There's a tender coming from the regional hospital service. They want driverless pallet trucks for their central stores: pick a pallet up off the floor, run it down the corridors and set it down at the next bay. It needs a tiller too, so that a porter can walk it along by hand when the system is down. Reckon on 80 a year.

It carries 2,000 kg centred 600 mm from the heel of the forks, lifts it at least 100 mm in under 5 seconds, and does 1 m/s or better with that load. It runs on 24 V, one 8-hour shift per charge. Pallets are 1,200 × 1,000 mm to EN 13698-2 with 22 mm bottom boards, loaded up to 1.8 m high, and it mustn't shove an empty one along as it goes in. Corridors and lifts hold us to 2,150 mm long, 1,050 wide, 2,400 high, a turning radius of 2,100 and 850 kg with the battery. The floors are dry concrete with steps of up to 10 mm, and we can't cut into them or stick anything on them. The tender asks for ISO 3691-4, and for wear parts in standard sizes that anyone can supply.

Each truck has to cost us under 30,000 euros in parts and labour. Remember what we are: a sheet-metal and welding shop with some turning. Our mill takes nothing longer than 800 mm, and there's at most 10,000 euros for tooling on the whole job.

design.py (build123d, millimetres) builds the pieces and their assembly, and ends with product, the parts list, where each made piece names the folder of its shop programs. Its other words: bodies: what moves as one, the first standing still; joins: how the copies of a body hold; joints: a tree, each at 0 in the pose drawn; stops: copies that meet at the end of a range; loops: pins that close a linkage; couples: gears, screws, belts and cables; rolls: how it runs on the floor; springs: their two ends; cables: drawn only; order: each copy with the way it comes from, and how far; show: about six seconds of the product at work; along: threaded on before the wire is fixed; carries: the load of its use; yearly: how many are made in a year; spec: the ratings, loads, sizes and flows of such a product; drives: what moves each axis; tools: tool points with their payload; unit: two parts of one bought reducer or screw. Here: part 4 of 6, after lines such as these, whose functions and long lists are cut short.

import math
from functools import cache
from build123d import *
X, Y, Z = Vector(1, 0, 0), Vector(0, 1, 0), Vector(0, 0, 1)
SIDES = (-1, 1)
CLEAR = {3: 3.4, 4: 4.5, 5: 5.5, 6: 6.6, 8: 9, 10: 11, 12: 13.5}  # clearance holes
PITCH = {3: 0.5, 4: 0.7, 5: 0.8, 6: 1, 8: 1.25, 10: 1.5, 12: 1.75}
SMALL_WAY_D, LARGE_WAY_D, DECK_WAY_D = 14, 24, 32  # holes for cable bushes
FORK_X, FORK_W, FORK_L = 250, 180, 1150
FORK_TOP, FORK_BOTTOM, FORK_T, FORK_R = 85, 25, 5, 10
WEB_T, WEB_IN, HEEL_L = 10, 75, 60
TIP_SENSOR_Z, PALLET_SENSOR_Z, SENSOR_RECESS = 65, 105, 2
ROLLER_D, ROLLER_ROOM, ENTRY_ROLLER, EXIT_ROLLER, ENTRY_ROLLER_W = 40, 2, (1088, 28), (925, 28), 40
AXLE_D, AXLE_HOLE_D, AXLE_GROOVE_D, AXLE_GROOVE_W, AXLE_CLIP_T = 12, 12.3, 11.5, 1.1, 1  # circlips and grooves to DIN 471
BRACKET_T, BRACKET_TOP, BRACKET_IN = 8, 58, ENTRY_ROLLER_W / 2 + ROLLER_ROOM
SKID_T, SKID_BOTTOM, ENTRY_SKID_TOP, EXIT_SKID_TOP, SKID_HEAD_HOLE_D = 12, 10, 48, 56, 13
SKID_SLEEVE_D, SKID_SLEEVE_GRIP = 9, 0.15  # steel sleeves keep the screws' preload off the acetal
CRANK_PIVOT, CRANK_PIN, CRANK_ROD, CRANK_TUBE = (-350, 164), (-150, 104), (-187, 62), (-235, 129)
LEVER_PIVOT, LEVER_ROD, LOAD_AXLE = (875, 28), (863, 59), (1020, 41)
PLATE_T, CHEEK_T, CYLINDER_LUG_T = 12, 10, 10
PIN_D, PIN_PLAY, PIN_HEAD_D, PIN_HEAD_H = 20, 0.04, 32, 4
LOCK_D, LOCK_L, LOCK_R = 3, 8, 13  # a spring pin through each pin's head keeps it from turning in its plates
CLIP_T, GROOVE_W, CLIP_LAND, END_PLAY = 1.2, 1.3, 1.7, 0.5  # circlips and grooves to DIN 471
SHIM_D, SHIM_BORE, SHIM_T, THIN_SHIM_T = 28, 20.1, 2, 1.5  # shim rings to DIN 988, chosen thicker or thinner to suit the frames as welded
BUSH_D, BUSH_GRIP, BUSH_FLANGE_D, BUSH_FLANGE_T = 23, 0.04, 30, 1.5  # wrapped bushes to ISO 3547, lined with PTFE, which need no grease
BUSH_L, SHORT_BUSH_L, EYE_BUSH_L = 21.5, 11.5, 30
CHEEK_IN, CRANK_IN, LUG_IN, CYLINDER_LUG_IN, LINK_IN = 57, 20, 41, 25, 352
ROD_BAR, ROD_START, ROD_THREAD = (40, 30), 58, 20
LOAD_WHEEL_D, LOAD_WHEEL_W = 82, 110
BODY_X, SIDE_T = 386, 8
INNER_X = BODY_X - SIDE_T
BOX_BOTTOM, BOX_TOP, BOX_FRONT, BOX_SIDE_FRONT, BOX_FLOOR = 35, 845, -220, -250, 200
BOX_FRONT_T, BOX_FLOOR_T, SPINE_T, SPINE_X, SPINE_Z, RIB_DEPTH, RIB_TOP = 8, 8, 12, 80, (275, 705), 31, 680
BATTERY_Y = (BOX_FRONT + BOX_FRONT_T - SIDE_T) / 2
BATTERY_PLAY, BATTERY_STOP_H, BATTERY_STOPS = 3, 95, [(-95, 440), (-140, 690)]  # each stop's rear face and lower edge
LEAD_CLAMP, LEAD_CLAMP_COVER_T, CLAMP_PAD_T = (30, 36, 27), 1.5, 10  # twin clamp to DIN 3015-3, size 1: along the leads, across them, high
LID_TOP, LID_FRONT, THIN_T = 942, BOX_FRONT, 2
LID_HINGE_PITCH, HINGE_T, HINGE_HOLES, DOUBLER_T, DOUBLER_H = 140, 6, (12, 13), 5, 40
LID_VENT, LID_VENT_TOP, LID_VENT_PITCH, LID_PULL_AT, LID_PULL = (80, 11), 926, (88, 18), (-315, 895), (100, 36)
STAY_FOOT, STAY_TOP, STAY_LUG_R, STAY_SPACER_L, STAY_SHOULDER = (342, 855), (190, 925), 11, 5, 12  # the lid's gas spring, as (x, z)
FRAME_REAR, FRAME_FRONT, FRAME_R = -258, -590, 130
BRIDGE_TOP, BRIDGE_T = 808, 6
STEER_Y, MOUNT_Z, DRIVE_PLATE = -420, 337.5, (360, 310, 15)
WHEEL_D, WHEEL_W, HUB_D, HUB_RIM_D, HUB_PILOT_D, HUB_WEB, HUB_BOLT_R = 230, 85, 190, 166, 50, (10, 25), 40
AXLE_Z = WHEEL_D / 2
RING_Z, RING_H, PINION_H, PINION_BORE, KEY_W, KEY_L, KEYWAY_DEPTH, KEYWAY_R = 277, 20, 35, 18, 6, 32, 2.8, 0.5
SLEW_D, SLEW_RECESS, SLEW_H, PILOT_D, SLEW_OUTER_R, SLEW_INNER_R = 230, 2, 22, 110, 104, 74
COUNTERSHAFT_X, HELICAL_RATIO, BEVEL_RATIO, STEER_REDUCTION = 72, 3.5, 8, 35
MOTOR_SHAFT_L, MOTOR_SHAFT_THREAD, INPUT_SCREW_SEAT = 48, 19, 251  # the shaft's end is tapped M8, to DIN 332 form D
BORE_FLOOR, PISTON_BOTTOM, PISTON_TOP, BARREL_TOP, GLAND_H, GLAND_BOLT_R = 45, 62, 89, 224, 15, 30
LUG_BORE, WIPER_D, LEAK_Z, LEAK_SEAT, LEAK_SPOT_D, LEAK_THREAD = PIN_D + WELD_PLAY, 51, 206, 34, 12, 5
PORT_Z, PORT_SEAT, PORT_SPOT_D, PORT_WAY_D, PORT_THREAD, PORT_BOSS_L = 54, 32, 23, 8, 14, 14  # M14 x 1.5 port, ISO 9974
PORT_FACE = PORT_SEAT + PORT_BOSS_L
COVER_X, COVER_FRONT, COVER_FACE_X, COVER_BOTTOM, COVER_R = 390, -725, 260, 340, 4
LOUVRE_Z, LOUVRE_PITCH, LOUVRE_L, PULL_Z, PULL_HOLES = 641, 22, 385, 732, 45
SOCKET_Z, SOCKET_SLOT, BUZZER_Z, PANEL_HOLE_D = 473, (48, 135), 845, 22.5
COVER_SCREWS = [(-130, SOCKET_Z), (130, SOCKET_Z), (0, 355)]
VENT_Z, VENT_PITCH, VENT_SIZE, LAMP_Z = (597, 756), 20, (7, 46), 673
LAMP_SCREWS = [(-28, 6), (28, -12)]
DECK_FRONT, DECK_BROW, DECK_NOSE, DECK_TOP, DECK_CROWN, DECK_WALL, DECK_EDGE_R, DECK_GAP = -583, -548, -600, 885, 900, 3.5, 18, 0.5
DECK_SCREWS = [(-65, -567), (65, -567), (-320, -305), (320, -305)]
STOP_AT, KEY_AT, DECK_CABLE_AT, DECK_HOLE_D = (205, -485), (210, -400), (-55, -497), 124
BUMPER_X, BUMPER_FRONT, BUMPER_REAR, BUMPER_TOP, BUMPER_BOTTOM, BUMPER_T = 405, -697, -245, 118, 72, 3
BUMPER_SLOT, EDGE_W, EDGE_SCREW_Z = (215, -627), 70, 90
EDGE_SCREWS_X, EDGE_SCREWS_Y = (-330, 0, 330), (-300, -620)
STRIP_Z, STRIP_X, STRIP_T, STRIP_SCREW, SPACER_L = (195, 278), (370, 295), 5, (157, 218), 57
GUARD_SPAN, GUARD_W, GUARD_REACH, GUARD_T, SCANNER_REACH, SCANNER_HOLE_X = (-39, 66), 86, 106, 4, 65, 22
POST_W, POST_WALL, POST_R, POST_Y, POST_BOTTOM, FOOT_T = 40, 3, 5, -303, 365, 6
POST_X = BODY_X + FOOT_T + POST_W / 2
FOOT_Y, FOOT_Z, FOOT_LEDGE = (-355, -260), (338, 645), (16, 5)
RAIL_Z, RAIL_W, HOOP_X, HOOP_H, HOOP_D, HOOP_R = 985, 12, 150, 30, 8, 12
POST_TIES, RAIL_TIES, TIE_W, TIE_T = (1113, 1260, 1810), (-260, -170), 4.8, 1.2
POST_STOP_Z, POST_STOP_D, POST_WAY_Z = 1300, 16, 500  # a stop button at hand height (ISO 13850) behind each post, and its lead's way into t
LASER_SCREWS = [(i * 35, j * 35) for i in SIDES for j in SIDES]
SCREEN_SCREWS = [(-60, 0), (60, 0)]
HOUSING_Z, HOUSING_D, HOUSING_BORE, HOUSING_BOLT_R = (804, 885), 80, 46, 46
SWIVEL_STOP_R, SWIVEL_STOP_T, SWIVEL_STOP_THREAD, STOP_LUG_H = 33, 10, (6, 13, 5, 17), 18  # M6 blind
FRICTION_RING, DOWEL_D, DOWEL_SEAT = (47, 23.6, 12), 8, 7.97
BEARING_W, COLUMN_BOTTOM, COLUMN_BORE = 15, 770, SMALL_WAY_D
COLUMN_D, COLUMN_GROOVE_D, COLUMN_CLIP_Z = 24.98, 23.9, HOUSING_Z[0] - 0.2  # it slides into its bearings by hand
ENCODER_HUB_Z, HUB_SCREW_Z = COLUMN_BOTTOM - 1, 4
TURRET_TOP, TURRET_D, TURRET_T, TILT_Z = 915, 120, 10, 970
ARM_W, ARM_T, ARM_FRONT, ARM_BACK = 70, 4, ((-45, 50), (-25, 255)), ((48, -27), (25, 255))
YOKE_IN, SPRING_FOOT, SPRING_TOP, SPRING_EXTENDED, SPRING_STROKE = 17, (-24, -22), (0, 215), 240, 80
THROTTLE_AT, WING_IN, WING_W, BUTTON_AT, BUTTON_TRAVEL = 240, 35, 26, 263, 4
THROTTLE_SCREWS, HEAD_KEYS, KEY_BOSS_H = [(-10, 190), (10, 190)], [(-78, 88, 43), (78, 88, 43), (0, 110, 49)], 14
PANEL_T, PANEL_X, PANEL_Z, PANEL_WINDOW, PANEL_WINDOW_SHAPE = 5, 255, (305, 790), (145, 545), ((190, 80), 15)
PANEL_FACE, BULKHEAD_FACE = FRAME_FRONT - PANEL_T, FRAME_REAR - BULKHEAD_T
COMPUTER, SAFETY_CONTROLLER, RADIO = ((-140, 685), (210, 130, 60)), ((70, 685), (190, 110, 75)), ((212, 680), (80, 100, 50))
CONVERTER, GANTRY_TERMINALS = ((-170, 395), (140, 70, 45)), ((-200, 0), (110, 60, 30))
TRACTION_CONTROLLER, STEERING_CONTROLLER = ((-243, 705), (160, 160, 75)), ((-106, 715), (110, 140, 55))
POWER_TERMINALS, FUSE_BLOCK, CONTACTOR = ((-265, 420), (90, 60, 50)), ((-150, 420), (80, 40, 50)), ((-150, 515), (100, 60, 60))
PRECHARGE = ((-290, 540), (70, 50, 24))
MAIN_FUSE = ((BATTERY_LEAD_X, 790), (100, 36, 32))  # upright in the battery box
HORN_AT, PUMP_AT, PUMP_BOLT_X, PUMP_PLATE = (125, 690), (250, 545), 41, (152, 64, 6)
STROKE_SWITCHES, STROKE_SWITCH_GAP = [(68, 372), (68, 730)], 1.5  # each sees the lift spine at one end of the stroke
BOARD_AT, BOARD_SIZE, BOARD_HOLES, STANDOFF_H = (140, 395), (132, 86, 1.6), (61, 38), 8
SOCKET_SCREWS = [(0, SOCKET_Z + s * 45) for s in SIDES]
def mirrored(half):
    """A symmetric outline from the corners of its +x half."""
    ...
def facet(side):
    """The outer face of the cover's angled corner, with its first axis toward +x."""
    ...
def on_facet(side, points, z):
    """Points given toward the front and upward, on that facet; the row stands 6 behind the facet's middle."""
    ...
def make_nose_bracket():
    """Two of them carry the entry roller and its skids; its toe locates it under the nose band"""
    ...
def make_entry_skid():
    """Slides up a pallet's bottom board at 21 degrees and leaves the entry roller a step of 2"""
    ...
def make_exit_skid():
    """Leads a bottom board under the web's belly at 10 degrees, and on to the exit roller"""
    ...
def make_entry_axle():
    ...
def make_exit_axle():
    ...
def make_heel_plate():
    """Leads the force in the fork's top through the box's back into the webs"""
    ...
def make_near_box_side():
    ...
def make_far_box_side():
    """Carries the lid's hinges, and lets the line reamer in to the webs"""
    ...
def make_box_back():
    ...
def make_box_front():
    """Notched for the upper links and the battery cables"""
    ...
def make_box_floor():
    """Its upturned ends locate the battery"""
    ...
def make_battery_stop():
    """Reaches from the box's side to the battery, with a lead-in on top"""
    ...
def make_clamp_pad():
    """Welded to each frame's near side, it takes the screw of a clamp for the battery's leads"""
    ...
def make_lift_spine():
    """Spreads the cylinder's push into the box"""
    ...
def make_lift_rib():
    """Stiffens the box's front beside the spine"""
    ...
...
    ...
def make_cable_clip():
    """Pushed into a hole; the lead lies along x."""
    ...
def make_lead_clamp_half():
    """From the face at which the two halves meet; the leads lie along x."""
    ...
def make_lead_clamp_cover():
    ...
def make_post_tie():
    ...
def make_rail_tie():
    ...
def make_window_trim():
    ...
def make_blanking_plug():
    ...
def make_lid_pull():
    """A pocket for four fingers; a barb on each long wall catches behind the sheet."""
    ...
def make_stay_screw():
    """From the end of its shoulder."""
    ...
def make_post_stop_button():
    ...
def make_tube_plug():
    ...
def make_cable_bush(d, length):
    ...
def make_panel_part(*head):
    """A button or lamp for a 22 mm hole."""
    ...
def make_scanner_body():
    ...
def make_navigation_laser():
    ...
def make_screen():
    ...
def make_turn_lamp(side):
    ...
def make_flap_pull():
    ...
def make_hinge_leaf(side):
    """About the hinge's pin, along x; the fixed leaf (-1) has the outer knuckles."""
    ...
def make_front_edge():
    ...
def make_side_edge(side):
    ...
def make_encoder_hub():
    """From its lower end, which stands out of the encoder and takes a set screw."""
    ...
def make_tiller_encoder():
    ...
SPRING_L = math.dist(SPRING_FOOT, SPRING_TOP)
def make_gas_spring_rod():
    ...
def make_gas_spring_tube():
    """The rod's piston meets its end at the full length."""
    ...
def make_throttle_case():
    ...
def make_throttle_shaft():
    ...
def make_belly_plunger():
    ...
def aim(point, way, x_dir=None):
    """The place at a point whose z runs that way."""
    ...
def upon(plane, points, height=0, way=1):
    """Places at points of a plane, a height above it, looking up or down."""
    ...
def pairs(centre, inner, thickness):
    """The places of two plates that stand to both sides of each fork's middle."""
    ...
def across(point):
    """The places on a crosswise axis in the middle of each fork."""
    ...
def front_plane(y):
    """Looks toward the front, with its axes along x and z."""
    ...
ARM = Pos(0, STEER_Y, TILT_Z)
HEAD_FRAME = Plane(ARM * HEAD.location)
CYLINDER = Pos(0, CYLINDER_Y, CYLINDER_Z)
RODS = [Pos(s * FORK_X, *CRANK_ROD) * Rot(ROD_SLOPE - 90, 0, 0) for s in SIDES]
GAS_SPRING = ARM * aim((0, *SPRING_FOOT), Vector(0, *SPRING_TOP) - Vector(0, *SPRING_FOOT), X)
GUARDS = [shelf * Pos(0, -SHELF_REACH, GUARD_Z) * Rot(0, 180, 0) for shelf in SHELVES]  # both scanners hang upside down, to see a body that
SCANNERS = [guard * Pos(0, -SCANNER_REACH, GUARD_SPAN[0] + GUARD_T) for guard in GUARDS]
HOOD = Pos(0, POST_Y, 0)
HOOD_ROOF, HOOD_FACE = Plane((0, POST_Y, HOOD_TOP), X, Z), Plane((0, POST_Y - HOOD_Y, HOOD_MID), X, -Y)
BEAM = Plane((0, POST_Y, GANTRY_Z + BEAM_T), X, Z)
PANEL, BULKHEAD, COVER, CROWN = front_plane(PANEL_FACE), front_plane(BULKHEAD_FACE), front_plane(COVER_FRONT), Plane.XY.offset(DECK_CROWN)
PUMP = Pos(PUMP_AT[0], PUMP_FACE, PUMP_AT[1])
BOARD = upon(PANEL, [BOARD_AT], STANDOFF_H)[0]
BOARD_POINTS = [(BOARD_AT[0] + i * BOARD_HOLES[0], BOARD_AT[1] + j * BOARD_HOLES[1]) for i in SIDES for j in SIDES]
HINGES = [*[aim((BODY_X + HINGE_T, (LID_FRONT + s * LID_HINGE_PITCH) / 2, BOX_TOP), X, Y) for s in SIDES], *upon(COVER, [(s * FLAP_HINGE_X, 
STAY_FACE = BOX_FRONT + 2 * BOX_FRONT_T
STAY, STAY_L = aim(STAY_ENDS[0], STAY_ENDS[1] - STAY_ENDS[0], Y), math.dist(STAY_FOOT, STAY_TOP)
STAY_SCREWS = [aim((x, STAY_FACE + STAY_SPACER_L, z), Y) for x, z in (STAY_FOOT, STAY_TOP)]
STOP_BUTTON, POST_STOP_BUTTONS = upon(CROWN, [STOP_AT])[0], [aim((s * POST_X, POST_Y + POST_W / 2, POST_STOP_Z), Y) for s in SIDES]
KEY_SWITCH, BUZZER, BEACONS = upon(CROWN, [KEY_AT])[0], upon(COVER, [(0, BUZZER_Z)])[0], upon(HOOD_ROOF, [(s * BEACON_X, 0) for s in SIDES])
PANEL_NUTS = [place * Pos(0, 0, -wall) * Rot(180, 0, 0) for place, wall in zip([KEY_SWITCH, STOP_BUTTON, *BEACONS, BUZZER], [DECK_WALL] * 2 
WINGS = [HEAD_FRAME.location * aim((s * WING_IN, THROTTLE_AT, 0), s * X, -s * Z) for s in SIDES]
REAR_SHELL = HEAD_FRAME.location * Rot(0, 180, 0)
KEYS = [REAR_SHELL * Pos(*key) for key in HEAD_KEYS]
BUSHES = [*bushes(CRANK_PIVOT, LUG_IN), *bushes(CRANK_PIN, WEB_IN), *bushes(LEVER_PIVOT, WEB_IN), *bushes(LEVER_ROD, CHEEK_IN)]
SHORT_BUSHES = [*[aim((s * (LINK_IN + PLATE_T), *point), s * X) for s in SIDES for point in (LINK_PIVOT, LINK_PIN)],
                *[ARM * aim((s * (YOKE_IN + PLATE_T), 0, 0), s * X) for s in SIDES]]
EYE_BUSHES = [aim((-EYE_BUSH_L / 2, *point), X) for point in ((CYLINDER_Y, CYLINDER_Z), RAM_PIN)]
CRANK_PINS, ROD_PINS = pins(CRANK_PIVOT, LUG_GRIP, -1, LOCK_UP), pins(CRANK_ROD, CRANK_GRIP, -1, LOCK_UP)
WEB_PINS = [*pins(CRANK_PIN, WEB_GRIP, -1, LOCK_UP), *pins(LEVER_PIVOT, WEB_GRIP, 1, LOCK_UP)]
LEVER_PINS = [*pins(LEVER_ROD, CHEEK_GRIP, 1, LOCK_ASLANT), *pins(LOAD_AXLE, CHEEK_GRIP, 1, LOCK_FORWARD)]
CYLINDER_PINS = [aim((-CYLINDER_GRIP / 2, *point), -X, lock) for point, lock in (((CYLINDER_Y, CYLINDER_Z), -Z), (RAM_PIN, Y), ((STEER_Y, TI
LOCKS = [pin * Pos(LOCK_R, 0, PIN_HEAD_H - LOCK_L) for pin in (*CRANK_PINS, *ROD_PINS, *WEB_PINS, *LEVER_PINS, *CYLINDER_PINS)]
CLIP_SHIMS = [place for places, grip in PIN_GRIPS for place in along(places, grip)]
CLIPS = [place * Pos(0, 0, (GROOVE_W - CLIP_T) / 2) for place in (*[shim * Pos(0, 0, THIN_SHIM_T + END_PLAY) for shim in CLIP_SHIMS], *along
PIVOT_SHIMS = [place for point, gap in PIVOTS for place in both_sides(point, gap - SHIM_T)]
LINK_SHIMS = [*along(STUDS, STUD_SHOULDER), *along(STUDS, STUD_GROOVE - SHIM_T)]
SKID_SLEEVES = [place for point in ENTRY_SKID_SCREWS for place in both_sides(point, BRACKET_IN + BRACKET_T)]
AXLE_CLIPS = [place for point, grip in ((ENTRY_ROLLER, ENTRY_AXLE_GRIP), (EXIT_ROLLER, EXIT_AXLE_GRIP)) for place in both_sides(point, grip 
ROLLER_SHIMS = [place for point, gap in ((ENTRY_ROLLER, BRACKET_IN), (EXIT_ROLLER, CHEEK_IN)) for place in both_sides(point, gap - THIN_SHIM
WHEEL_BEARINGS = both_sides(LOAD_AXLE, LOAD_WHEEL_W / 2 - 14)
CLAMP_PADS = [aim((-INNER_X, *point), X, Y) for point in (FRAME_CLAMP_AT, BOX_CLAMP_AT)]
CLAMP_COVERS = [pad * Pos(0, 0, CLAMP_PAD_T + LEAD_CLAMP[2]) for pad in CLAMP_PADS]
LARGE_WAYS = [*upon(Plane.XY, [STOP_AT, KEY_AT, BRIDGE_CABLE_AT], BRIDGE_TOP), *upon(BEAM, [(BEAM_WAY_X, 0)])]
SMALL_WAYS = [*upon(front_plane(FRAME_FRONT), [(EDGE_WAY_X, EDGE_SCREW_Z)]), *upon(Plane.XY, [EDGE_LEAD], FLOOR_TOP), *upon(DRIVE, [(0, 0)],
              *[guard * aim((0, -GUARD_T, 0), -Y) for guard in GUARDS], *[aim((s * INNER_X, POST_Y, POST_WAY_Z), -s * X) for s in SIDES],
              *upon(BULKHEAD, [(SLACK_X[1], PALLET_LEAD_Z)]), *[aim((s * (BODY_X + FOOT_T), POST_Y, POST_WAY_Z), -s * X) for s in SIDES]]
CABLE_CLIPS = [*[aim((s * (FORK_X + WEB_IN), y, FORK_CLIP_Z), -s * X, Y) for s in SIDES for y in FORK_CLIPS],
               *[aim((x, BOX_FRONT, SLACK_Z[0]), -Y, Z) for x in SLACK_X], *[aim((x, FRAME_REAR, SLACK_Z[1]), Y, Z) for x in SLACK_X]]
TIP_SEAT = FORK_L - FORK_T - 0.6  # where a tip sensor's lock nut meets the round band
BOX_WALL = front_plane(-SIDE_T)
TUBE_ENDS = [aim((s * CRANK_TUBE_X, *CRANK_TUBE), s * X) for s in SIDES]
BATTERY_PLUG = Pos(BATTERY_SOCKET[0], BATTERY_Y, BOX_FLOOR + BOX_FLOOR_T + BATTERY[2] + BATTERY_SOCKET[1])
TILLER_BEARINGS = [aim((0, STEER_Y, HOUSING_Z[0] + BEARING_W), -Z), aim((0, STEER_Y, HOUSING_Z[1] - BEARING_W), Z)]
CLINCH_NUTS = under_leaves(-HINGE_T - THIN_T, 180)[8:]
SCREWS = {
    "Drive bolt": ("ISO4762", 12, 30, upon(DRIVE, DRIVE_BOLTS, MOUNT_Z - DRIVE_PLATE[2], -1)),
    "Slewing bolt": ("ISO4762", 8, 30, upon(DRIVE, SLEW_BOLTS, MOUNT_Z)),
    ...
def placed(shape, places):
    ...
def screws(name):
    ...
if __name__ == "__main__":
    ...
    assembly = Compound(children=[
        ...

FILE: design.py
        *placed(make_nose_bracket(), pairs(FORK_X, BRACKET_IN, BRACKET_T)),  # Nose bracket
        *placed(make_entry_skid(), pairs(FORK_X, BRACKET_IN + BRACKET_T, SKID_T)),  # Entry skid
        *placed(make_sleeve(SKID_SLEEVE_D + SKID_SLEEVE_GRIP, CLEAR[6], SKID_T), SKID_SLEEVES),  # Skid sleeve
        *placed(make_exit_skid(), pairs(FORK_X, WEB_IN - SKID_T, SKID_T)),  # Exit skid
        *placed(make_pallet_roller(ENTRY_ROLLER_W), across(ENTRY_ROLLER)),  # Entry roller
        *placed(make_pallet_roller(2 * (CHEEK_IN - ROLLER_ROOM)), across(EXIT_ROLLER)),  # Exit roller
        *placed(make_ring(18, AXLE_D + 0.1, THIN_SHIM_T), ROLLER_SHIMS),  # Roller shim
        *placed(make_entry_axle(), across(ENTRY_ROLLER)),  # Entry axle
        *placed(make_exit_axle(), across(EXIT_ROLLER)),  # Exit axle
        *placed(make_circlip(AXLE_GROOVE_D, AXLE_CLIP_T), AXLE_CLIPS),  # Axle circlip
        *placed(make_heel_plate(), [Pos(s * FORK_X, -SIDE_T, FORK_TOP - FORK_T) for s in SIDES]),  # Heel plate
        Pos(-BODY_X, 0, 0) * make_near_box_side(),  # Near box side-1
        Pos(INNER_X, 0, 0) * make_far_box_side(),  # Far box side-1
        *placed(make_battery_stop(), [Pos(s * INNER_X, y - PLATE_T / 2, z) * Rot(0, 0, 180 * (s > 0)) for s in SIDES for y, z in BATTERY_STOPS]),  # Battery stop
        *placed(make_clamp_pad(), CLAMP_PADS),  # Clamp pad
        *placed(make_lead_clamp_half(), [pad * Pos(0, 0, CLAMP_PAD_T + LEAD_CLAMP[2] / 2) * Rot(turn, 0, 0) for pad in CLAMP_PADS for turn in (180, 0)]),  # Lead clamp half
        *placed(make_lead_clamp_cover(), CLAMP_COVERS),  # Lead clamp cover
        make_box_back(),  # Box back-1
        Pos(0, BOX_FRONT, 0) * make_box_front(),  # Box front-1
        make_box_floor(),  # Box floor-1
        Pos(0, BOX_FRONT, 0) * make_lift_spine(),  # Lift spine-1
        *placed(make_lift_rib(), [Pos(0, BOX_FRONT, 0) * place for place in pairs(0, SPINE_X, PLATE_T)[:2]]),  # Lift rib
        *placed(make_proximity_switch(FORK_L - SENSOR_RECESS - TIP_SEAT), [aim((s * FORK_X, TIP_SEAT, TIP_SENSOR_Z), -Y) for s in SIDES]),  # Fork tip sensor
        *placed(make_proximity_switch(SIDE_T - SENSOR_RECESS), upon(BOX_WALL, [(0, PALLET_SENSOR_Z)])),  # Pallet sensor
        Pos(0, BATTERY_Y, BOX_FLOOR + BOX_FLOOR_T) * make_battery(),  # Battery-1
        BATTERY_PLUG * make_battery_plug(),  # Battery plug-1
        upon(BOX_WALL, MAIN_FUSE[:1])[0] * Rot(0, 0, 90) * make_unit(MAIN_FUSE, False),  # Main fuse-1
        make_battery_lid(),  # Battery lid-1
        Pos(BODY_X - THIN_T, 0, 0) * make_hinge_doubler(),  # Hinge doubler-1
        Pos(STAY_TOP[0], STAY_FACE - BOX_FRONT_T, STAY_TOP[1]) * make_stay_lug(),  # Stay lug-1
        Pos(STAY_FOOT[0], STAY_FACE - BOX_FRONT_T, STAY_FOOT[1]) * make_stay_foot(),  # Stay foot-1
        STAY * make_gas_spring_rod(),  # Lid gas spring rod-1
        STAY * Pos(0, 0, STAY_L - SPRING_L) * make_gas_spring_tube(),  # Lid gas spring tube-1
        aim((LID_PULL_AT[0], 0, LID_PULL_AT[1]), Y, X) * make_lid_pull(),  # Lid pull-1
        *placed(make_stay_screw(), STAY_SCREWS),  # Stay screw
        *placed(make_ring(16, 6.4, STAY_SPACER_L), [screw * Pos(0, 0, -STAY_SPACER_L) for screw in STAY_SCREWS]),  # Stay spacer
        *placed(make_hinge_leaf(-1), HINGES),  # Fixed hinge leaf
        *placed(make_hinge_leaf(1), HINGES),  # Moving hinge leaf
        *placed(make_clinch_nut(), CLINCH_NUTS),  # Clinch nut
        *placed(make_crank_plate(), pairs(FORK_X, CRANK_IN, PLATE_T)),  # Crank plate
        aim((0, *CRANK_TUBE), X) * make_crank_tube(),  # Crank tube-1
        *placed(make_tube_plug(), TUBE_ENDS),  # Tube plug
        *placed(make_short_boss(), across(CRANK_PIVOT)),  # Short boss
        *placed(make_crank_boss(), across(CRANK_PIN)),  # Crank boss
        *placed(make_long_boss(), across(LEVER_PIVOT)),  # Long boss
        *placed(make_upper_link(), [Pos(-LINK_IN - PLATE_T, 0, 0), Pos(LINK_IN, 0, 0)]),  # Upper link
        *placed(make_push_rod(), RODS),  # Push rod
        *placed(make_rod_head(), across(LEVER_ROD)),  # Rod head
        *placed(make_rod_end(), RODS),  # Rod end
        *placed(make_nut(30, ROD_THREAD, 10), [rod * Pos(0, 0, ROD_START - 10) for rod in RODS]),  # Rod locknut
        *placed(make_lever_cheek(), pairs(FORK_X, CHEEK_IN, CHEEK_T)),  # Lever cheek
        *placed(make_load_wheel_core(), across(LOAD_AXLE)),  # Load wheel core
        *placed(make_tyre(LOAD_WHEEL_D, 62, LOAD_WHEEL_W), across(LOAD_AXLE)),  # Load wheel tyre
        *placed(make_ring(28.6, 20, 14), WHEEL_BEARINGS),  # Wheel bearing inner ring
        *placed(make_ring(47, 29.2, 14), WHEEL_BEARINGS),  # Wheel bearing outer ring
        *placed(make_ring(SHIM_D, SHIM_BORE, THIN_SHIM_T), [bearing * Pos(0, 0, 14) for bearing in WHEEL_BEARINGS]),  # Wheel shim
        *placed(make_ring(SHIM_D, SHIM_BORE, SHIM_T), PIVOT_SHIMS),  # Pivot shim
        *placed(make_ring(SHIM_D, SHIM_BORE, SHIM_T), LINK_SHIMS),  # Link shim
        *placed(make_ring(SHIM_D, SHIM_BORE, THIN_SHIM_T), CLIP_SHIMS),  # Circlip shim
        *placed(make_bush(BUSH_L), BUSHES),  # Bush
        *placed(make_bush(SHORT_BUSH_L), SHORT_BUSHES),  # Short bush
        *placed(make_ring(BUSH_D + BUSH_GRIP, PIN_D + 0.02, EYE_BUSH_L), EYE_BUSHES),  # Eye bush
        *placed(make_crank_pin(), CRANK_PINS),  # Crank pin
        *placed(make_rod_pin(), ROD_PINS),  # Rod pin
        *placed(make_web_pin(), WEB_PINS),  # Web pin
        *placed(make_lever_pin(), LEVER_PINS),  # Lever pin
        *placed(make_clevis_pin(), CYLINDER_PINS),  # Clevis pin
        *placed(make_circlip(PIN_D - 1), CLIPS),  # Circlip
        *placed(make_ring(LOCK_D + 0.04, LOCK_D - 1.2, LOCK_L), LOCKS),  # Lock pin
        CYLINDER * make_cylinder_barrel(),  # Cylinder barrel-1
        CYLINDER * aim((0, -PORT_SEAT, PORT_Z), -Y, X) * make_port_boss(),  # Port boss-1
        CYLINDER * make_cylinder_ram(),  # Cylinder ram-1
        CYLINDER * Pos(0, 0, BARREL_TOP) * make_cylinder_gland(),  # Cylinder gland-1
        CYLINDER * make_piston_seal(),  # Piston seal-1
        CYLINDER * make_guide_strip(),  # Guide strip-1
        CYLINDER * Pos(0, 0, BARREL_TOP + GLAND_H - 5) * make_turned((22.5, 0), (25.52, 0), (25.52, 5), (24, 5), (22.5, 8)),  # Ram wiper-1
        CYLINDER * aim((0, -PORT_FACE, PORT_Z), -Y, X) * make_port_elbow(),  # Port elbow-1
        CYLINDER * aim((0, -LEAK_SEAT, LEAK_Z), -Y, X) * make_leak_fitting(),  # Leak fitting-1
        *placed(make_pump_plate(), upon(BULKHEAD, [PUMP_AT])),  # Pump plate
        PUMP * make_pump_unit(),  # Pump unit-1
        *placed(make_proximity_switch(BOX_FRONT - SPINE_T - STROKE_SWITCH_GAP - BULKHEAD_FACE), upon(BULKHEAD, STROKE_SWITCHES)),  # Stroke switch
        *placed(make_horn(), upon(BULKHEAD, [HORN_AT])),  # Horn
        *placed(make_unit(TRACTION_CONTROLLER, fins=9), upon(BULKHEAD, TRACTION_CONTROLLER[:1])),  # Traction controller
        *placed(make_unit(STEERING_CONTROLLER, fins=6), upon(BULKHEAD, STEERING_CONTROLLER[:1])),  # Steering controller
        *placed(make_unit(POWER_TERMINALS, False), upon(BULKHEAD, POWER_TERMINALS[:1])),  # Power terminals
        *placed(make_unit(FUSE_BLOCK, False), upon(BULKHEAD, FUSE_BLOCK[:1])),  # Fuse block
        *placed(make_unit(CONTACTOR, False), upon(BULKHEAD, CONTACTOR[:1])),  # Main contactor
        *placed(make_unit(PRECHARGE, False), upon(BULKHEAD, PRECHARGE[:1])),  # Precharge relay
        Pos(0, FRAME_FRONT, 0) * make_electronics_panel(),  # Electronics panel-1
        *placed(make_cover_post(), upon(PANEL, COVER_SCREWS)),  # Cover post
        *placed(make_window_trim(), upon(PANEL, mirrored([PANEL_WINDOW]))),  # Window trim
        *placed(make_unit(COMPUTER, fins=13), upon(PANEL, COMPUTER[:1])),  # Vehicle computer
        *placed(make_unit(SAFETY_CONTROLLER), upon(PANEL, SAFETY_CONTROLLER[:1])),  # Safety controller
        *placed(make_unit(RADIO), upon(PANEL, RADIO[:1])),  # Wireless client
        *placed(make_unit(CONVERTER, False, 8), upon(PANEL, CONVERTER[:1])),  # DC converter
        *placed(make_charge_socket(), upon(PANEL, [(0, SOCKET_Z)])),  # Charge socket
        *placed(make_standoff(), upon(PANEL, BOARD_POINTS)),  # Standoff
        BOARD * make_output_board(),  # Output board-1
        make_top_deck(),  # Top deck-1
        STOP_BUTTON * make_panel_part((15, 0), (15, 10), (11, 10), (11, 17), (23, 17), (23, 29, 7), (0, 33)),  # Emergency stop button-1
        *placed(make_post_stop_button(), POST_STOP_BUTTONS),  # Post emergency stop button
        KEY_SWITCH * make_panel_part((15, 0), (15, 9, 2), (5, 9), (5, 20, 2), (0, 20)),  # Key switch-1
        BUZZER * make_panel_part((13, 0), (13, 3, 1), (0, 3)),  # Buzzer-1
        *placed(make_panel_part((28, 0), (28, 62, 18), (0, 62)), BEACONS),  # Beacon
        *placed(make_nut(27, 22, 5), PANEL_NUTS),  # Panel nut
        make_front_cover(),  # Front cover-1
        make_cover_top(),  # Cover top-1
        Pos(0, COVER_FRONT, 0) * make_service_flap(),  # Service flap-1
        Pos(0, COVER_FRONT + THIN_T, 0) * make_flap_stop(),  # Flap stop-1
        *placed(make_flap_pull(), upon(COVER, [(0, PULL_Z)])),  # Flap pull
        *placed(make_turn_lamp(-1), upon(facet(-1), [(0, LAMP_Z)])),  # Near turn lamp
        *placed(make_turn_lamp(1), upon(facet(1), [(0, LAMP_Z)])),  # Far turn lamp
        make_bumper_plate(),  # Bumper plate-1
        *placed(make_ring(28, 10.5, 4), upon(Plane.XY, mirrored([BUMPER_SLOT]), BUMPER_TOP)),  # Bumper washer
        make_front_edge(),  # Front contact edge-1
        make_side_edge(-1),  # Near contact edge-1
        make_side_edge(1),  # Far contact edge-1
        Pos(0, FRAME_FRONT - SPACER_L, 0) * make_front_strip(),  # Front strip-1
        make_scanner_shield(),  # Scanner shield-1

        *placed(make_strip_spacer(), upon(front_plane(FRAME_FRONT), mirrored([STRIP_SCREW]))),  # Strip spacer
        *placed(make_scanner_guard(), GUARDS),  # Scanner guard
        *placed(make_scanner_body(), SCANNERS),  # Safety scanner
        *placed(make_turned((0, 56), (33, 56), (29, 88, 3), (0, 88)), SCANNERS),  # Scanner window
        Pos(-POST_X, POST_Y, 0) * make_near_gantry_post(),  # Near gantry post-1
        Pos(POST_X, POST_Y, 0) * make_far_gantry_post(),  # Far gantry post-1
        *placed(make_post_foot(), [Pos(-BODY_X - FOOT_T, 0, 0), Pos(BODY_X, 0, 0)]),  # Post foot
        *placed(make_foot_ledge(), [Pos(s * (BODY_X + FOOT_LEDGE[0] / 2), 0, FOOT_Z[0] - FOOT_LEDGE[1] / 2) for s in SIDES]),  # Foot ledge
        Pos(0, POST_Y, RAIL_Z) * make_cross_rail(),  # Cross rail-1
        Pos(0, POST_Y, RAIL_Z + RAIL_W / 2) * make_cable_hoop(),  # Cable hoop-1
        *placed(make_post_tie(), [Pos(-POST_X, POST_Y, z) for z in POST_TIES]),  # Post cable tie
        *placed(make_rail_tie(), [aim((x, POST_Y, RAIL_Z), X, -Y) for x in RAIL_TIES]),  # Rail cable tie
        HOOD * make_gantry_beam(),  # Gantry beam-1
        *placed(make_unit(GANTRY_TERMINALS, False), upon(BEAM, GANTRY_TERMINALS[:1])),  # Gantry terminal block
        HOOD * make_gantry_hood(),  # Gantry hood-1
        HOOD_ROOF.location * make_navigation_laser(),  # Navigation laser-1
        HOOD_ROOF.location * make_turned((0, 72), (46, 72), (42, 120, 6), (0, 120)),  # Navigation laser window-1
        HOOD_FACE.location * make_screen(),  # Screen-1
        Pos(0, STEER_Y, 0) * make_tiller_housing(),  # Tiller housing-1
        *placed(make_ring(33.6, 25, BEARING_W), TILLER_BEARINGS),  # Tiller bearing inner ring
        *placed(make_ring(52, 34.2, BEARING_W), TILLER_BEARINGS),  # Tiller bearing outer ring
        Pos(0, STEER_Y, (sum(HOUSING_Z) - FRICTION_RING[2]) / 2) * make_friction_ring(),  # Friction ring-1
        Pos(0, STEER_Y, HOUSING_Z[1]) * make_swivel_stop(),  # Swivel stop-1
        Pos(0, STEER_Y, 0) * make_tiller_column(),  # Tiller column-1
        aim((0, STEER_Y, COLUMN_CLIP_Z - 0.05), -Z) * make_circlip(COLUMN_GROOVE_D),  # Column circlip-1
        Pos(0, STEER_Y, BRIDGE_TOP - BRIDGE_T) * make_tiller_encoder(),  # Tiller encoder-1
        Pos(0, STEER_Y, ENCODER_HUB_Z) * make_encoder_hub(),  # Tiller encoder hub-1
        Pos(0, STEER_Y, TURRET_TOP) * make_tiller_turret(),  # Tiller turret-1
        Pos(SWIVEL_STOP_R, STEER_Y, TURRET_TOP - TURRET_T) * make_stop_lug(),  # Stop lug-1
        *placed(make_yoke_cheek(), [ARM * place for place in pairs(0, YOKE_IN, PLATE_T)[:2]]),  # Yoke cheek
        ARM * aim((YOKE_IN, *TILT_SWITCH_AT), -X, Y) * make_proximity_switch(PLATE_T + 1, 8, 10),  # Tilt switch-1
        ARM * make_near_arm_half(),  # Near arm half-1
        ARM * make_far_arm_half(),  # Far arm half-1
        ARM * ARM_REAR.location * make_arm_back(),  # Arm back-1
        ARM * make_head_plate(),  # Head plate-1
        GAS_SPRING * make_gas_spring_rod(),  # Gas spring rod-1
        GAS_SPRING * make_gas_spring_tube(),  # Gas spring tube-1
        ARM * aim((-27.5, *SPRING_FOOT), X) * make_dowel(DOWEL_D, 55),  # Spring foot pin-1
        ARM * aim((-ARM_W / 2, *SPRING_TOP), X) * make_dowel(DOWEL_D, ARM_W),  # Spring top pin-1
        *placed(make_yoke_spacer(), [ARM * aim((s * 5.25, *SPRING_FOOT), s * X) for s in SIDES]),  # Yoke spacer
        *placed(make_arm_spacer(), [ARM * aim((s * (5 + END_PLAY), *SPRING_TOP), s * X) for s in SIDES]),  # Arm spacer
        HEAD_FRAME.location * make_head_front_shell(),  # Head front shell-1
        REAR_SHELL * make_head_rear_shell(),  # Head rear shell-1
        *placed(make_turned((0, -22), (8, -22), (8, 0), (11, 0), (11, 3), (8, 3), (8, 5, 1), (0, 5)), KEYS),  # Head key
        *placed(make_nut(19, 16, 3), [key * Pos(0, 0, -KEY_BOSS_H - 3) for key in KEYS]),  # Key nut
        HEAD_FRAME.location * make_throttle_case(),  # Throttle case-1
        HEAD_FRAME.location * Pos(0, THROTTLE_AT, 0) * make_throttle_shaft(),  # Throttle shaft-1
        HEAD_FRAME.location * Rot(-90, 0, 0) * make_belly_plunger(),  # Belly switch plunger-1
        *placed(make_throttle_wing(), WINGS),  # Throttle wing
        HEAD_FRAME.location * Pos(0, BUTTON_AT, 0) * make_belly_button(),  # Belly button-1
        *placed(make_cable_bush(LARGE_WAY_D, 6), LARGE_WAYS),  # Large cable bush
        *placed(make_cable_bush(SMALL_WAY_D, 10), SMALL_WAYS),  # Small cable bush
        *placed(make_cable_bush(DECK_WAY_D, 6), upon(CROWN, [DECK_CABLE_AT])),  # Deck cable bush
        *placed(make_cable_clip(), CABLE_CLIPS),  # Cable clip
        *placed(make_blanking_plug(), [aim((BODY_X, *point), X) for point in (CRANK_PIVOT, CRANK_PIN)]),  # Blanking plug
        *screws("Drive bolt"),  # Drive bolt
        *screws("Slewing bolt"),  # Slewing bolt
        *screws("Ring gear bolt"),  # Ring gear bolt
        *screws("Motor bolt"),  # Motor bolt
        *screws("Input pinion screw"),  # Input pinion screw
        *screws("Reducer screw"),  # Reducer screw
        *screws("Pinion screw"),  # Pinion screw
        *screws("Wheel bolt"),  # Wheel bolt
        *screws("Caster bolt"),  # Caster bolt
        *screws("Gland screw"),  # Gland screw
        *screws("Pump bolt"),  # Pump bolt
        *screws("Pump plate screw"),  # Pump plate screw
        *screws("Entry skid screw"),  # Entry skid screw
        *screws("Exit skid screw"),  # Exit skid screw
        *screws("Lead clamp screw"),  # Lead clamp screw
        *screws("Fuse screw"),  # Fuse screw
        *screws("Bulkhead screw"),  # Bulkhead screw
        *screws("Unit screw"),  # Unit screw
        *screws("Socket screw"),  # Socket screw
        *screws("Board screw"),  # Board screw
        *screws("Panel screw"),  # Panel screw
        *screws("Housing screw"),  # Housing screw
        *screws("Encoder screw"),  # Encoder screw
        *screws("Hub set screw"),  # Hub set screw
        *screws("Swivel stop screw"),  # Swivel stop screw
        *screws("Throttle screw"),  # Throttle screw
        *screws("Shell screw"),  # Shell screw
        *screws("Pod screw"),  # Pod screw
        *screws("Wing screw"),  # Wing screw
        *placed(make_ring(10, 5.3, 0.5), upon(Plane.XY, DECK_SCREWS[2:], DECK_TOP)),  # Deck washer
        *screws("Deck screw"),  # Deck screw
        *screws("Cover screw"),  # Cover screw
        *screws("Hinge screw"),  # Hinge screw
        *screws("Pull screw"),  # Pull screw
        *screws("Lamp screw"),  # Lamp screw
        *screws("Edge screw"),  # Edge screw
        *screws("Bumper bolt"),  # Bumper bolt
        *screws("Strip bolt"),  # Strip bolt
        *screws("Guard screw"),  # Guard screw
        *screws("Scanner screw"),  # Scanner screw
        *screws("Post bolt"),  # Post bolt
        *screws("Hood screw"),  # Hood screw
        *screws("Laser screw"),  # Laser screw
        *screws("Screen screw"),  # Screen screw
    ])


# The product

GREY, ORANGE, BLACK, PALE, SILVER, ZINC = "#3f4146 paint", "#e2692a paint", "#232326 paint", "#cfcdcf paint", "#8b898a paint", "zinc steel"
S235, S355, DC01, CRMO = "mild steel S235", "structural steel S355", "steel DC01", "alloy steel 42CrMo4"
MADE = [
    (S235, GREY, "Frame shell, Controller bulkhead, Pump bulkhead, Bridge, Caster post, Caster seat, Bumper arm, Bumper rest, Deck post, Gap guard, Slot guard, Near box side, Far box side, Box floor, Battery stop, Clamp pad, Stay foot"),
    (S355, GREY, "Frame floor, Cross beam, Box back, Box front, Crank lug, Link stud, Cylinder lug, Fork web, Heel plate, Lift spine, Lift rib, Crank plate, Crank tube, Short boss, Crank boss, Long boss, Upper link, Push rod, Rod head, Lever cheek"),
    (S355, "#6c6c72 paint", "Fork, Nose band, Nose bracket"),
    (S355, BLACK, "Drive plate, Steering stop, Cylinder barrel, Port boss, Tiller column, Tiller turret, Stop lug, Swivel stop, Yoke cheek"),
    (S355, "#38383c paint", "Near arm half, Far arm half, Arm back, Arm spacer"),
    (S235, "#38383c paint", "Head plate"),
    (S235, SILVER, "Near gantry post, Far gantry post, Post foot, Foot ledge, Cross rail, Gantry beam, Scanner shelf"),
    (S355, "#5d5c5e paint", "Front strip, Scanner shield"),
    (S355, BLACK, "Cable hoop"),
    (S235, PALE, "Bumper plate, Scanner guard"),
    (S235, ZINC, "Electronics panel, Cover post, Strip spacer, Pump plate, Caster shim"),
    (S355, ZINC, "Entry axle, Exit axle"),
    (DC01, ORANGE, "Front cover, Cover top, Service flap, Flap stop, Gantry hood"),
    (DC01, "#d8372f paint", "Battery lid"),
    (S235, "#d8372f paint", "Stay lug, Hinge doubler"),
    (CRMO, "chrome", "Crank pin, Rod pin, Web pin, Lever pin, Clevis pin, Cylinder ram"),
    (CRMO, "blackened steel", "Ring gear, Steering pinion"),
    ("ductile iron", "blackened steel", "Cylinder gland"),
    ("aluminium 6061-T6", "aluminium", "Tiller housing"),
    ("acetal (POM)", "black plastic", "Yoke spacer, Entry skid, Exit skid"),
    ("rubber NBR", "black rubber", "Friction ring"),
    ("ABS", "#4b4b50 plastic", "Top deck"),
    ("PA12", "#1d1b1e plastic", "Head front shell, Head rear shell"),
    ("PA12", "#2f7a62 plastic", "Throttle wing"),
    ("PA12", "#b02440 plastic", "Belly button"),
    ("FR4", "green", "Output board"),
]


def thread(d, start, end, pitch=None, male=False):
    return {"male": male, "d": d, "pitch": pitch or PITCH[d], "from": list(start), "to": list(end)}


def tapped(d, points, z0, z1):
    return [thread(d, (*p, z0), (*p, z1)) for p in points]


def bought(name, finish, grams, material="steel", threads=(), **more):
    return {"bought": name, "finish": finish, "material": material, "grams": grams, **({"threads": list(threads)} if threads else {}), **more}


TRACTION_MOTOR = "traction servo motor 24 V 1570 W 5 N m 3000 rpm, with spring-applied brake 16 N m and two-channel safety encoder"
GEARBOX = "helical bevel wheel gearbox 28:1, oil filled, taper roller bearings, wheel load 1120 kg"
GEARMOTOR = "steering servo motor 24 V 400 W 1.27 N m 3000 rpm, with spring-applied brake 1.3 N m and two-channel absolute encoder, on planetary reducer 35:1, size 80, with taper roller output bearings"
SLEWING = "sealed four-point slewing bearing 110 x 230"
CASTER = "sprung swivel caster 125 x 50, polyurethane, preloaded to 900 N, and 44 N more for each mm of its 15 mm travel"
DRIVE_WHEEL = "drive wheel 230 x 85 for 1300 kg, antistatic polyurethane 93 Shore A on a steel hub, six 11 mm holes on an 80 mm circle"
ROLLER = "load roller 82 x 110, polyurethane on a steel core"
POWER_PACK = "hydraulic pump unit with DC motor 24 V 1200 W, 4.3 l/min, tank, 160 bar relief, check and lowering valves, contactor"
SCANNER = "safety laser scanner 24 V 4 W"
NAVIGATION = "navigation laser scanner 24 V 10 W, 360 degrees"
HINGE = "adjustable friction torque hinge 40 x 42, to 4 N m"  # set to 3 N m on the lid and 1.5 on the flap
GAS, LID_GAS = (f"gas spring 8/18, {newtons} N, 80 stroke, 240 long" for newtons in (600, 300))
LEAD_CLAMPS = "twin clamp DIN 3015-3, size 1, for 2 x 12 mm, two PP halves and a cover plate"
THROTTLE = "tiller throttle unit 24 V, spring centred, with Hall sensor and sprung two-contact belly switch"
ENCODER = "hollow shaft absolute encoder with set screw hub, 25 mm bore, 24 V, CAN"
PROXIMITY = "inductive proximity switch M12 x 1, 24 V, 4 mm range"
PHOTO_EYE = "short photoelectric sensor M12 x 1 with a lock nut, 24 V"
BUSH = "wrapped steel bush with a PTFE lining, ISO 3547"
PANEL_THREAD = [thread(22, (0, 0, 0), (0, 0, -16), 1.5, True)]
BOUGHT = {
    "Caster plate": bought(CASTER, ZINC, 900), "Caster fork": bought(CASTER, ZINC, 1700), "Caster arm": bought(CASTER, ZINC, 600),
    "Caster spring": bought(CASTER, "blue paint", 130, "spring steel"), "Caster wheel": bought(CASTER, "#b5652a plastic", 1500, "polyurethane"),
    "Slewing bearing outer ring": bought(SLEWING, "steel", 2400, threads=tapped(8, SLEW_BOLTS, 0, -SLEW_H)),
    "Slewing bearing inner ring": bought(SLEWING, "steel", 2800),
    "Gearbox housing": bought(GEARBOX, BLACK, 16000, "cast iron", tapped(8, RING_BOLTS, RING_Z, RING_Z - 14)),
    "Gearbox input pinion": bought(GEARBOX, "steel", 450), "Gearbox countershaft": bought(GEARBOX, "steel", 1600),
    "Gearbox output shaft": bought(GEARBOX, "steel", 3800, threads=tapped(10, HUB_BOLTS, HUB_WEB[0], -2)),
    "Wheel hub": bought(DRIVE_WHEEL, BLACK, 6700), "Drive tyre": bought(DRIVE_WHEEL, "#c9692a plastic", 1400, "polyurethane"),
    "Traction motor stator": bought(TRACTION_MOTOR, BLACK, 7000),
    "Traction motor rotor": bought(TRACTION_MOTOR, "steel", 3500, threads=tapped(8, [(0, 0)], -MOTOR_SHAFT_L, MOTOR_SHAFT_THREAD - MOTOR_SHAFT_L)),
    "Traction brake": bought(TRACTION_MOTOR, ZINC, 2200), "Traction encoder": bought(TRACTION_MOTOR, "black plastic", 150, "aluminium"),
    "Steering reducer": bought(GEARMOTOR, "aluminium", 2200),
    "Steering reducer output": bought(GEARMOTOR, "steel", 1200, threads=tapped(6, [(0, 0)], PINION_Z - MOUNT_Z + 0.5, PINION_Z - MOUNT_Z + 16.5)),
    "Steering motor stator": bought(GEARMOTOR, BLACK, 1400), "Steering motor rotor": bought(GEARMOTOR, "steel", 400),
    "Pinion key": bought("parallel key DIN 6885 B 6 x 6 x 32", "steel", 9), "Pinion washer": bought("washer DIN 440 M6", ZINC, 5),
    "Steering zero switch": bought(PROXIMITY, "nickel", 40, "brass", [thread(12, (0, 0, 0), (0, 0, -57), 1, True)]),
    "Stroke switch": bought(PROXIMITY, "nickel", 30, "brass", [thread(12, (0, 0, 0), (0, 0, -29), 1, True)]),
    "Fork tip sensor": bought(PHOTO_EYE, "black plastic", 15, "brass", [thread(12, (0, 0, 0), (0, 0, TIP_SEAT + SENSOR_RECESS - FORK_L), 1, True)]),
    "Pallet sensor": bought(PHOTO_EYE, "black plastic", 15, "brass", [thread(12, (0, 0, 0), (0, 0, SENSOR_RECESS - SIDE_T), 1, True)]),
    "Battery": bought("lead-acid traction battery 24 V 250 Ah, 12 cells in a steel tray, with a 175 A socket", "dark grey paint", 220000),
    "Battery plug": bought("keyed two-pole battery connector 175 A", "grey plastic", 200, "PC"),
    "Fixed hinge leaf": bought(HINGE, "#8f9490 paint", 35, "zinc"), "Moving hinge leaf": bought(HINGE, "#8f9490 paint", 30, "zinc"),
    "Clinch nut": {"bought": "CLINCH M4"},
    "Lid pull": bought("snap-in recessed pull for a 100 x 36 opening in 2 mm sheet", "black plastic", 20, "PA6"),
    "Stay screw": bought("shoulder screw ISO 7379 8 x 12, M6, with nylon locking patch", "blackened steel", 14, threads=[thread(6, (0, 0, 0), (0, 0, -11), male=True)]),
    "Skid sleeve": bought("press-in steel compression limiter for M6 and a 9 mm hole, 12 long", ZINC, 3),
    "Stay spacer": bought("steel spacer 6.4 x 16 x 5", ZINC, 7),
    "Bush": bought(f"flanged {BUSH}, 20 x 23 x 21.5", "grey paint", 18), "Short bush": bought(f"flanged {BUSH}, 20 x 23 x 11.5", "grey paint", 11),
    "Eye bush": bought(f"{BUSH}, 20 x 23 x 30", "grey paint", 23),
    "Lock pin": bought("spring pin ISO 8752 3 x 8", "blackened steel", 0.3, "spring steel"),
    "Rod end": bought("rod end 20 mm, wide ball, male M20 x 1.5, static load 46 kN or more", ZINC, 380, threads=[thread(ROD_THREAD, (0, 0, 28), (0, 0, 78), 1.5, True)]),
    "Rod locknut": bought("thin nut ISO 8675 M20 x 1.5", ZINC, 35, threads=[thread(ROD_THREAD, (0, 0, 0), (0, 0, 10), 1.5)]),
    "Load wheel core": bought(ROLLER, "steel", 1400), "Load wheel tyre": bought(ROLLER, "#8a8578 plastic", 300, "polyurethane"),
    "Wheel bearing inner ring": {"bought": "BEARING 6204"}, "Wheel bearing outer ring": {"bought": "BEARING 6204"},
    "Wheel shim": bought("shim washer DIN 988 20 x 28 x 1.5", "steel", 4), "Circlip shim": bought("shim washer DIN 988 20 x 28 x 1.5", "steel", 4),
    "Pivot shim": bought("shim washer DIN 988 20 x 28 x 2", "steel", 5), "Link shim": bought("shim washer DIN 988 20 x 28 x 2", "steel", 5),
    "Entry roller": bought("nylon pallet truck roller 40 x 40, plain 12 mm bore", "white plastic", 52, "PA6"),
    "Exit roller": bought("nylon pallet truck roller 40 x 110, plain 12 mm bore", "white plastic", 143, "PA6"),
    "Roller shim": bought("shim washer DIN 988 12 x 18 x 1.5", "steel", 1.6), "Axle circlip": bought("circlip DIN 471 12 x 1", "blackened steel", 0.6, "spring steel", flexible=True),
    "Circlip": bought("circlip DIN 471 20 x 1.2", "blackened steel", 2, "spring steel", flexible=True),
    "Column circlip": bought("circlip DIN 471 25 x 1.2", "blackened steel", 2, "spring steel", flexible=True),
    "Piston seal": bought("polyurethane piston U-cup 50 x 40 x 7.3, to 400 bar", "blue rubber", 6, "TPU"),
    "Guide strip": bought("piston guide tape 10 x 1.5, bronze-filled PTFE, cut from the roll", "brown plastic", 7, "PTFE", flexible=True),
    "Leak fitting": bought("push-in fitting M5 for a 4 mm tube", "nickel", 5, "brass", [thread(LEAK_THREAD, (0, 0, 0), (0, 0, -4), male=True)]),
    "Ram wiper": bought("rod wiper 45 x 51 x 5/8", "blue rubber", 5, "rubber NBR"),
    "Port elbow": bought("adjustable hydraulic elbow M14 x 1.5, ISO 9974", ZINC, 70, threads=[thread(PORT_THREAD, (0, 0, 0), (0, 0, -12), 1.5, True)]),
    "Pump unit": bought(POWER_PACK, BLACK, 11000, "steel", [thread(10, (s * PUMP_BOLT_X, 0, 0), (s * PUMP_BOLT_X, -20, 0)) for s in SIDES]),
    "Horn": bought("disc horn 24 V 20 W", "brass", 250),
    "Traction controller": bought("traction motor controller 24 V 250 A, CAN, with a logic supply input, brake output and safe torque off", BLACK, 1900, "aluminium"),
    "Steering controller": bought("servo motor controller 24 V 60 A, CAN, with a logic supply input, brake output, safe torque off and its own 60 A fuse", BLACK, 700, "aluminium"),
    "Power terminals": bought("two-pole stud terminal block 250 A", "grey plastic", 300, "PC"),
    "Main fuse": bought("sealed, ignition-protected holder with a slow 160 A fuse", "black plastic", 150, "PBT-GF30"),
    "Fuse block": bought("fuse block with a 100 A pump fuse, a 100 A charging fuse, a 10 A control fuse and 5 A logic and precharge fuses", "black plastic", 150, "PBT-GF30"),
    "Main contactor": bought("safety contactor 24 V 200 A, two contacts in series", "black plastic", 700, "PBT-GF30"),
    "Precharge relay": bought("precharge relay 24 V 10 A with a 10 ohm 50 W resistor", "aluminium", 120, "aluminium"),
    "Vehicle computer": bought("fanless vehicle computer 24 V 25 W, with CAN and digital outputs", "aluminium", 1800, "aluminium"),
    "Safety controller": bought("two-channel safety controller 24 V 8 W, with speed monitor and relay outputs", "yellow plastic", 750, "PC"),
    "Wireless client": bought("wireless client 24 V 4 W", "dark grey plastic", 300, "PC"),
    "DC converter": bought("isolated DC converter 24 V to 24 V 150 W, fused", "aluminium", 600, "aluminium"),
    "Gantry terminal block": bought("terminal block, 12 ways, 24 V 10 A", "grey plastic", 120, "PA6"),
    "Charge socket": bought("touch-proof charging socket 24 V 80 A with pilot contacts", "black plastic", 500, "PC", tapped(5, [(0, z - SOCKET_Z) for _, z in SOCKET_SCREWS], 0, 14)),
    "Standoff": bought("hexagon standoff M3 x 8, male and female", "nickel", 2, "brass", [thread(3, (0, 0, 0), (0, 0, -PANEL_T), male=True), thread(3, (0, 0, STANDOFF_H), (0, 0, 2))]),
    "Emergency stop button": bought("emergency stop button 22 mm, two contacts 24 V 6 A", "#a81e2c plastic", 60, "PC", PANEL_THREAD),
    "Post emergency stop button": bought("short emergency stop button 16 mm with a 30 mm head, two contacts 24 V 3 A, on a lead", "#a81e2c plastic", 25, "PC", [thread(POST_STOP_D, (0, 0, 0), (0, 0, -10), 1, True)]),
    "Key switch": bought("key switch 22 mm, off, manual and automatic, four contacts 24 V 6 A", "black plastic", 50, "PC", PANEL_THREAD),
    "Buzzer": bought("panel buzzer 22 mm 24 V 0.5 W", "black plastic", 25, "PC", PANEL_THREAD),
    "Beacon": bought("LED beacon 24 V 3 W, 22 mm mount", "#f0a020 plastic", 90, "PC", PANEL_THREAD),
    "Panel nut": bought("panel nut M22 x 1.5", "black plastic", 3, "PA6", [thread(22, (0, 0, 0), (0, 0, 5), 1.5)]),
    "Flap pull": bought("ledge pull 124 mm", "#8f9490 paint", 60, "aluminium", tapped(4, mirrored([(PULL_HOLES, 0)]), 0, 7)),
    "Near turn lamp": bought("LED turn lamp 24 V 2 W, left hand, smoked lens", "#33343c plastic", 60, "PC", tapped(4, on_facet(-1, LAMP_SCREWS, 0), 0, 9.5)),
    "Far turn lamp": bought("LED turn lamp 24 V 2 W, right hand, smoked lens", "#33343c plastic", 60, "PC", tapped(4, on_facet(1, LAMP_SCREWS, 0), 0, 9.5)),
    "Bumper washer": bought("hardened clamp washer DIN 6340 M10", "blackened steel", 16),
    "Front contact edge": bought("safety contact edge on an aluminium rail, 950 long, mitred", "#2c2a2b plastic", 1500, "aluminium",
                                 [thread(6, (x, BUMPER_FRONT, EDGE_SCREW_Z), (x, BUMPER_FRONT - 12, EDGE_SCREW_Z)) for x in EDGE_SCREWS_X]),
    **{f"{name} contact edge": bought(f"safety contact edge on an aluminium rail, 520 long, {hand} hand mitre", "#2c2a2b plastic", 800, "aluminium",
                                      [thread(6, (s * BUMPER_X, y, EDGE_SCREW_Z), (s * (BUMPER_X + 12), y, EDGE_SCREW_Z)) for y in EDGE_SCREWS_Y]) for s, name, hand in ((-1, "Near", "left"), (1, "Far", "right"))},
    "Safety scanner": bought(SCANNER, "#dcdadc paint", 350, "aluminium", tapped(4, mirrored([(SCANNER_HOLE_X, 0)]), 0, 10)),
    "Scanner window": bought(SCANNER, "black plastic", 50, "PC"),
    "Navigation laser": bought(NAVIGATION, "#2b5fa8 paint", 800, "aluminium", tapped(5, LASER_SCREWS, 0, 12)),
    "Navigation laser window": bought(NAVIGATION, "black plastic", 150, "PC"),
    "Screen": bought("touch screen 24 V 5 W", "black plastic", 400, "PC", tapped(4, SCREEN_SCREWS, 0, 10)),
    "Tiller bearing inner ring": {"bought": "BEARING 6205"}, "Tiller bearing outer ring": {"bought": "BEARING 6205"},
    "Spring foot pin": bought("hardened dowel pin ISO 8734 8 m6 x 55", "steel", 22), "Spring top pin": bought("hardened dowel pin ISO 8734 8 m6 x 70", "steel", 27),
    "Tiller encoder": bought(ENCODER, "black plastic", 180, "aluminium"), "Tiller encoder hub": bought(ENCODER, "steel", 100, threads=[thread(4, (0, -17.5, HUB_SCREW_Z), (0, -COLUMN_D / 2, HUB_SCREW_Z))]),
    "Tilt switch": bought("short inductive safety switch M8 x 1, 24 V, two outputs, 2 mm range", "nickel", 10, "brass", [thread(8, (0, 0, 0), (0, 0, -13), 1, True)]),
    "Gas spring rod": bought(GAS, "chrome", 60), "Gas spring tube": bought(GAS, BLACK, 140),
    "Lid gas spring rod": bought(LID_GAS, "chrome", 60), "Lid gas spring tube": bought(LID_GAS, BLACK, 140),
    "Lead clamp half": bought(LEAD_CLAMPS, "green plastic", 8, "PP"), "Lead clamp cover": bought(LEAD_CLAMPS, ZINC, 12),
    "Slot guard lip": bought("push-on edge trim for 3 mm sheet with a 45 mm lip, cut from the roll", "black rubber", 130, "rubber EPDM"),
    "Large cable bush": bought("push-in cable grommet for a 24 mm hole", "black rubber", 2, "rubber EPDM"), "Small cable bush": bought("push-in cable grommet for a 14 mm hole", "black rubber", 1, "rubber EPDM"),
    "Deck cable bush": bought("push-in cable grommet for a 32 mm hole", "black rubber", 3, "rubber EPDM"), "Window trim": bought("edge trim for 5 mm sheet, joined to a ring", "black rubber", 12, "rubber EPDM"),
    "Cable clip": bought("push-in clip for a 4 mm lead and a 4.8 mm hole", "black plastic", 1, "PA6"), "Blanking plug": bought("blanking plug for a 24 mm hole", "black rubber", 2, "rubber EPDM"),
    "Post cable tie": bought("cable tie 200 x 4.8", "#c9c7c0 plastic", 1.2, "PA6", flexible=True), "Rail cable tie": bought("cable tie 120 x 4.8", "black plastic", 0.8, "PA6", flexible=True),
    "Tube plug": bought("ribbed plug for tube 50 x 5", "black rubber", 12, "rubber EPDM"),
    "Head key": bought("push button 16 mm, 24 V 1 A", "grey plastic", 10, "PC", [thread(16, (0, 0, 0), (0, 0, -22), 1, True)]),
    "Key nut": bought("panel nut M16 x 1", "black plastic", 1, "PA6", [thread(16, (0, 0, 0), (0, 0, 3), 1)]),
    "Deck washer": {"bought": "DIN137 M5"},
    "Throttle case": bought(THROTTLE, "black plastic", 80, "PA6-GF30"), "Throttle shaft": bought(THROTTLE, "steel", 45, threads=[thread(3, (s * (WING_IN + WING_W - 6), 0, 0), (s * (WING_IN + WING_W - 16), 0, 0)) for s in SIDES]),
    "Belly switch plunger": bought(THROTTLE, "black plastic", 3, "PA6-GF30"),
    # Machine screws come with a nylon patch to DIN 267-28, which holds them against shaking and is harmless to PC and ABS.
    **{name: {"bought": f"TAPPING {d}x{length}" if standard == "TAPPING" else f"{standard} M{d}x{length} with nylon locking patch"} for name, (standard, d, length, _) in SCREWS.items()},
}
for dark in ("Strip bolt", "Bumper bolt", "Cover screw", "Deck screw", "Post bolt", "Shell screw"):
    BOUGHT[dark]["finish"] = "blackened steel"


def copies(name, *numbers):
    """The copies of a piece by their numbers; of a set of screws, all of them."""
    return [f"{name}-{k}" for k in numbers or (range(1, len(SCREWS[name][3]) + 1) if name in SCREWS else [1])]


def firsts(names):
    return [f"{name}-1" for name in names.split(", ")]


def two(name, k, start=0):
    """The two copies on side k (1 near, 2 far) of a piece that has four."""
    return copies(name, start + 2 * k - 1, start + 2 * k)


def locked(*numbers):
    """The circlips, their shims and the spring pins of the pins with these numbers."""
    return [copy for name in ("Circlip", "Circlip shim", "Lock pin") for copy in copies(name, *numbers)]


def lid_range():
    """How far the lid opens until its gas spring is at its full length."""
    foot, top = [Vector(x - BODY_X - HINGE_T, z - BOX_TOP) for x, z in (STAY_FOOT, STAY_TOP)]
    spread = math.acos((foot.length ** 2 + top.length ** 2 - SPRING_EXTENDED ** 2) / (2 * foot.length * top.length))
    return round(math.degrees(spread) - foot.get_angle(top), 1)


HANDS, LID_RANGE = ((1, -1, "near"), (2, 1, "far")), lid_range()
BODIES = {
    "drive frame": ["Frame shell-1"],
    "steered gearbox": [*firsts("Slewing bearing inner ring, Ring gear, Gearbox housing"), *copies("Ring gear bolt")],
    "drive wheel": [*firsts("Gearbox output shaft, Wheel hub, Drive tyre"), *copies("Wheel bolt")],
    "countershaft": firsts("Gearbox countershaft"),
    "traction rotor": firsts("Traction motor rotor, Gearbox input pinion, Input pinion screw"),
    "steering pinion": firsts("Steering reducer output, Steering pinion, Pinion key, Pinion washer, Pinion screw"),
    "steering rotor": firsts("Steering motor rotor"),
    "crank": [*copies("Crank plate", 1, 2, 3, 4), "Crank tube-1", *copies("Tube plug", 1, 2), *copies("Short boss", 1, 2), *copies("Crank boss", 1, 2), *copies("Bush", *range(1, 9)), *copies("Rod pin", 1, 2), *locked(3, 4),
              *copies("Pivot shim", 17, 18, 19, 20)],
    "fork frame": [*firsts("Box back, Box front, Box floor, Near box side, Far box side, Lift spine, Battery, Battery plug, Main fuse, Pallet sensor, Stay foot, Stay screw, Stay spacer"),
                   *[c for name in ("Fork", "Nose band", "Entry axle", "Heel plate", "Lift rib", "Fork tip sensor", "Fixed hinge leaf") for c in copies(name, 1, 2)],
                   *[c for name in ("Fork web", "Nose bracket", "Entry skid", "Exit skid", "Roller shim", "Axle circlip", "Web pin", "Battery stop", "Hinge screw") for c in copies(name, 1, 2, 3, 4)],
                   *copies("Link stud", 3, 4), *copies("Link shim", 3, 4, 7, 8), *copies("Pivot shim", *range(5, 13)), *copies("Cylinder lug", 3, 4), "Clevis pin-2",
                   *locked(5, 6, 7, 8, 14), *copies("Circlip", 18, 19), *copies("Skid sleeve", *range(1, 9)), *copies("Entry skid screw"), *copies("Exit skid screw"), *copies("Fuse screw"), *copies("Cable clip", *range(1, 12)),
                   "Clamp pad-2", *two("Lead clamp half", 2), "Lead clamp cover-2", "Lead clamp screw-2", "Blanking plug-2"],
    "lid": [*firsts("Battery lid, Hinge doubler, Stay lug, Lid pull"), "Stay screw-2", "Stay spacer-2", *copies("Moving hinge leaf", 1, 2), *copies("Hinge screw", 5, 6, 7, 8)],
    "stay rod": firsts("Lid gas spring rod"),
    "stay tube": firsts("Lid gas spring tube"),
    "flap": [*firsts("Service flap, Flap pull"), *copies("Pull screw"), *copies("Moving hinge leaf", 3, 4), *copies("Hinge screw", 13, 14, 15, 16), *copies("Clinch nut", 5, 6, 7, 8)],
    "barrel": [*firsts("Cylinder barrel, Port boss, Cylinder gland, Ram wiper, Port elbow, Leak fitting, Eye bush"), *copies("Gland screw")],
    "ram": [*firsts("Cylinder ram, Piston seal, Guide strip"), "Eye bush-2"],
    "tiller column": [*firsts("Tiller column, Tiller turret, Stop lug, Column circlip, Tiller encoder hub, Hub set screw, Tilt switch, Spring foot pin"), "Small cable bush-3",
                      *[c for name in ("Yoke cheek", "Yoke spacer", "Tiller bearing inner ring") for c in copies(name, 1, 2)], *copies("Short bush", 5, 6)],
    "tiller arm": [*firsts("Near arm half, Far arm half, Arm back, Head plate, Spring top pin, Head front shell, Head rear shell, Throttle case"), "Clevis pin-3", *locked(15), "Small cable bush-4", *copies("Arm spacer", 1, 2),
                   *copies("Head key", 1, 2, 3), *copies("Key nut", 1, 2, 3), *copies("Throttle screw"), *copies("Shell screw"), *copies("Pod screw")],
    "gas spring rod": ["Gas spring rod-1"],
    "gas spring tube": ["Gas spring tube-1"],
    "throttle": ["Throttle shaft-1", *copies("Throttle wing", 1, 2), *copies("Wing screw")],
    "belly button": firsts("Belly switch plunger, Belly button"),
}
JOINTS = [
    {"name": "steer", "type": "hinge", "on": "drive frame", "moves": "steered gearbox", "at": [0, STEER_Y, SLEW_SEAT], "axis": Z, "range": [-90, 90]},
    {"name": "traction", "type": "hinge", "on": "steered gearbox", "moves": "drive wheel", "at": [25, STEER_Y, AXLE_Z], "axis": X},
    {"name": "countershaft", "type": "hinge", "on": "steered gearbox", "moves": "countershaft", "at": [COUNTERSHAFT_X, STEER_Y, 220], "axis": Z},
    {"name": "traction rotor", "type": "hinge", "on": "drive frame", "moves": "traction rotor", "at": [0, STEER_Y, MOUNT_Z + 70], "axis": Z},
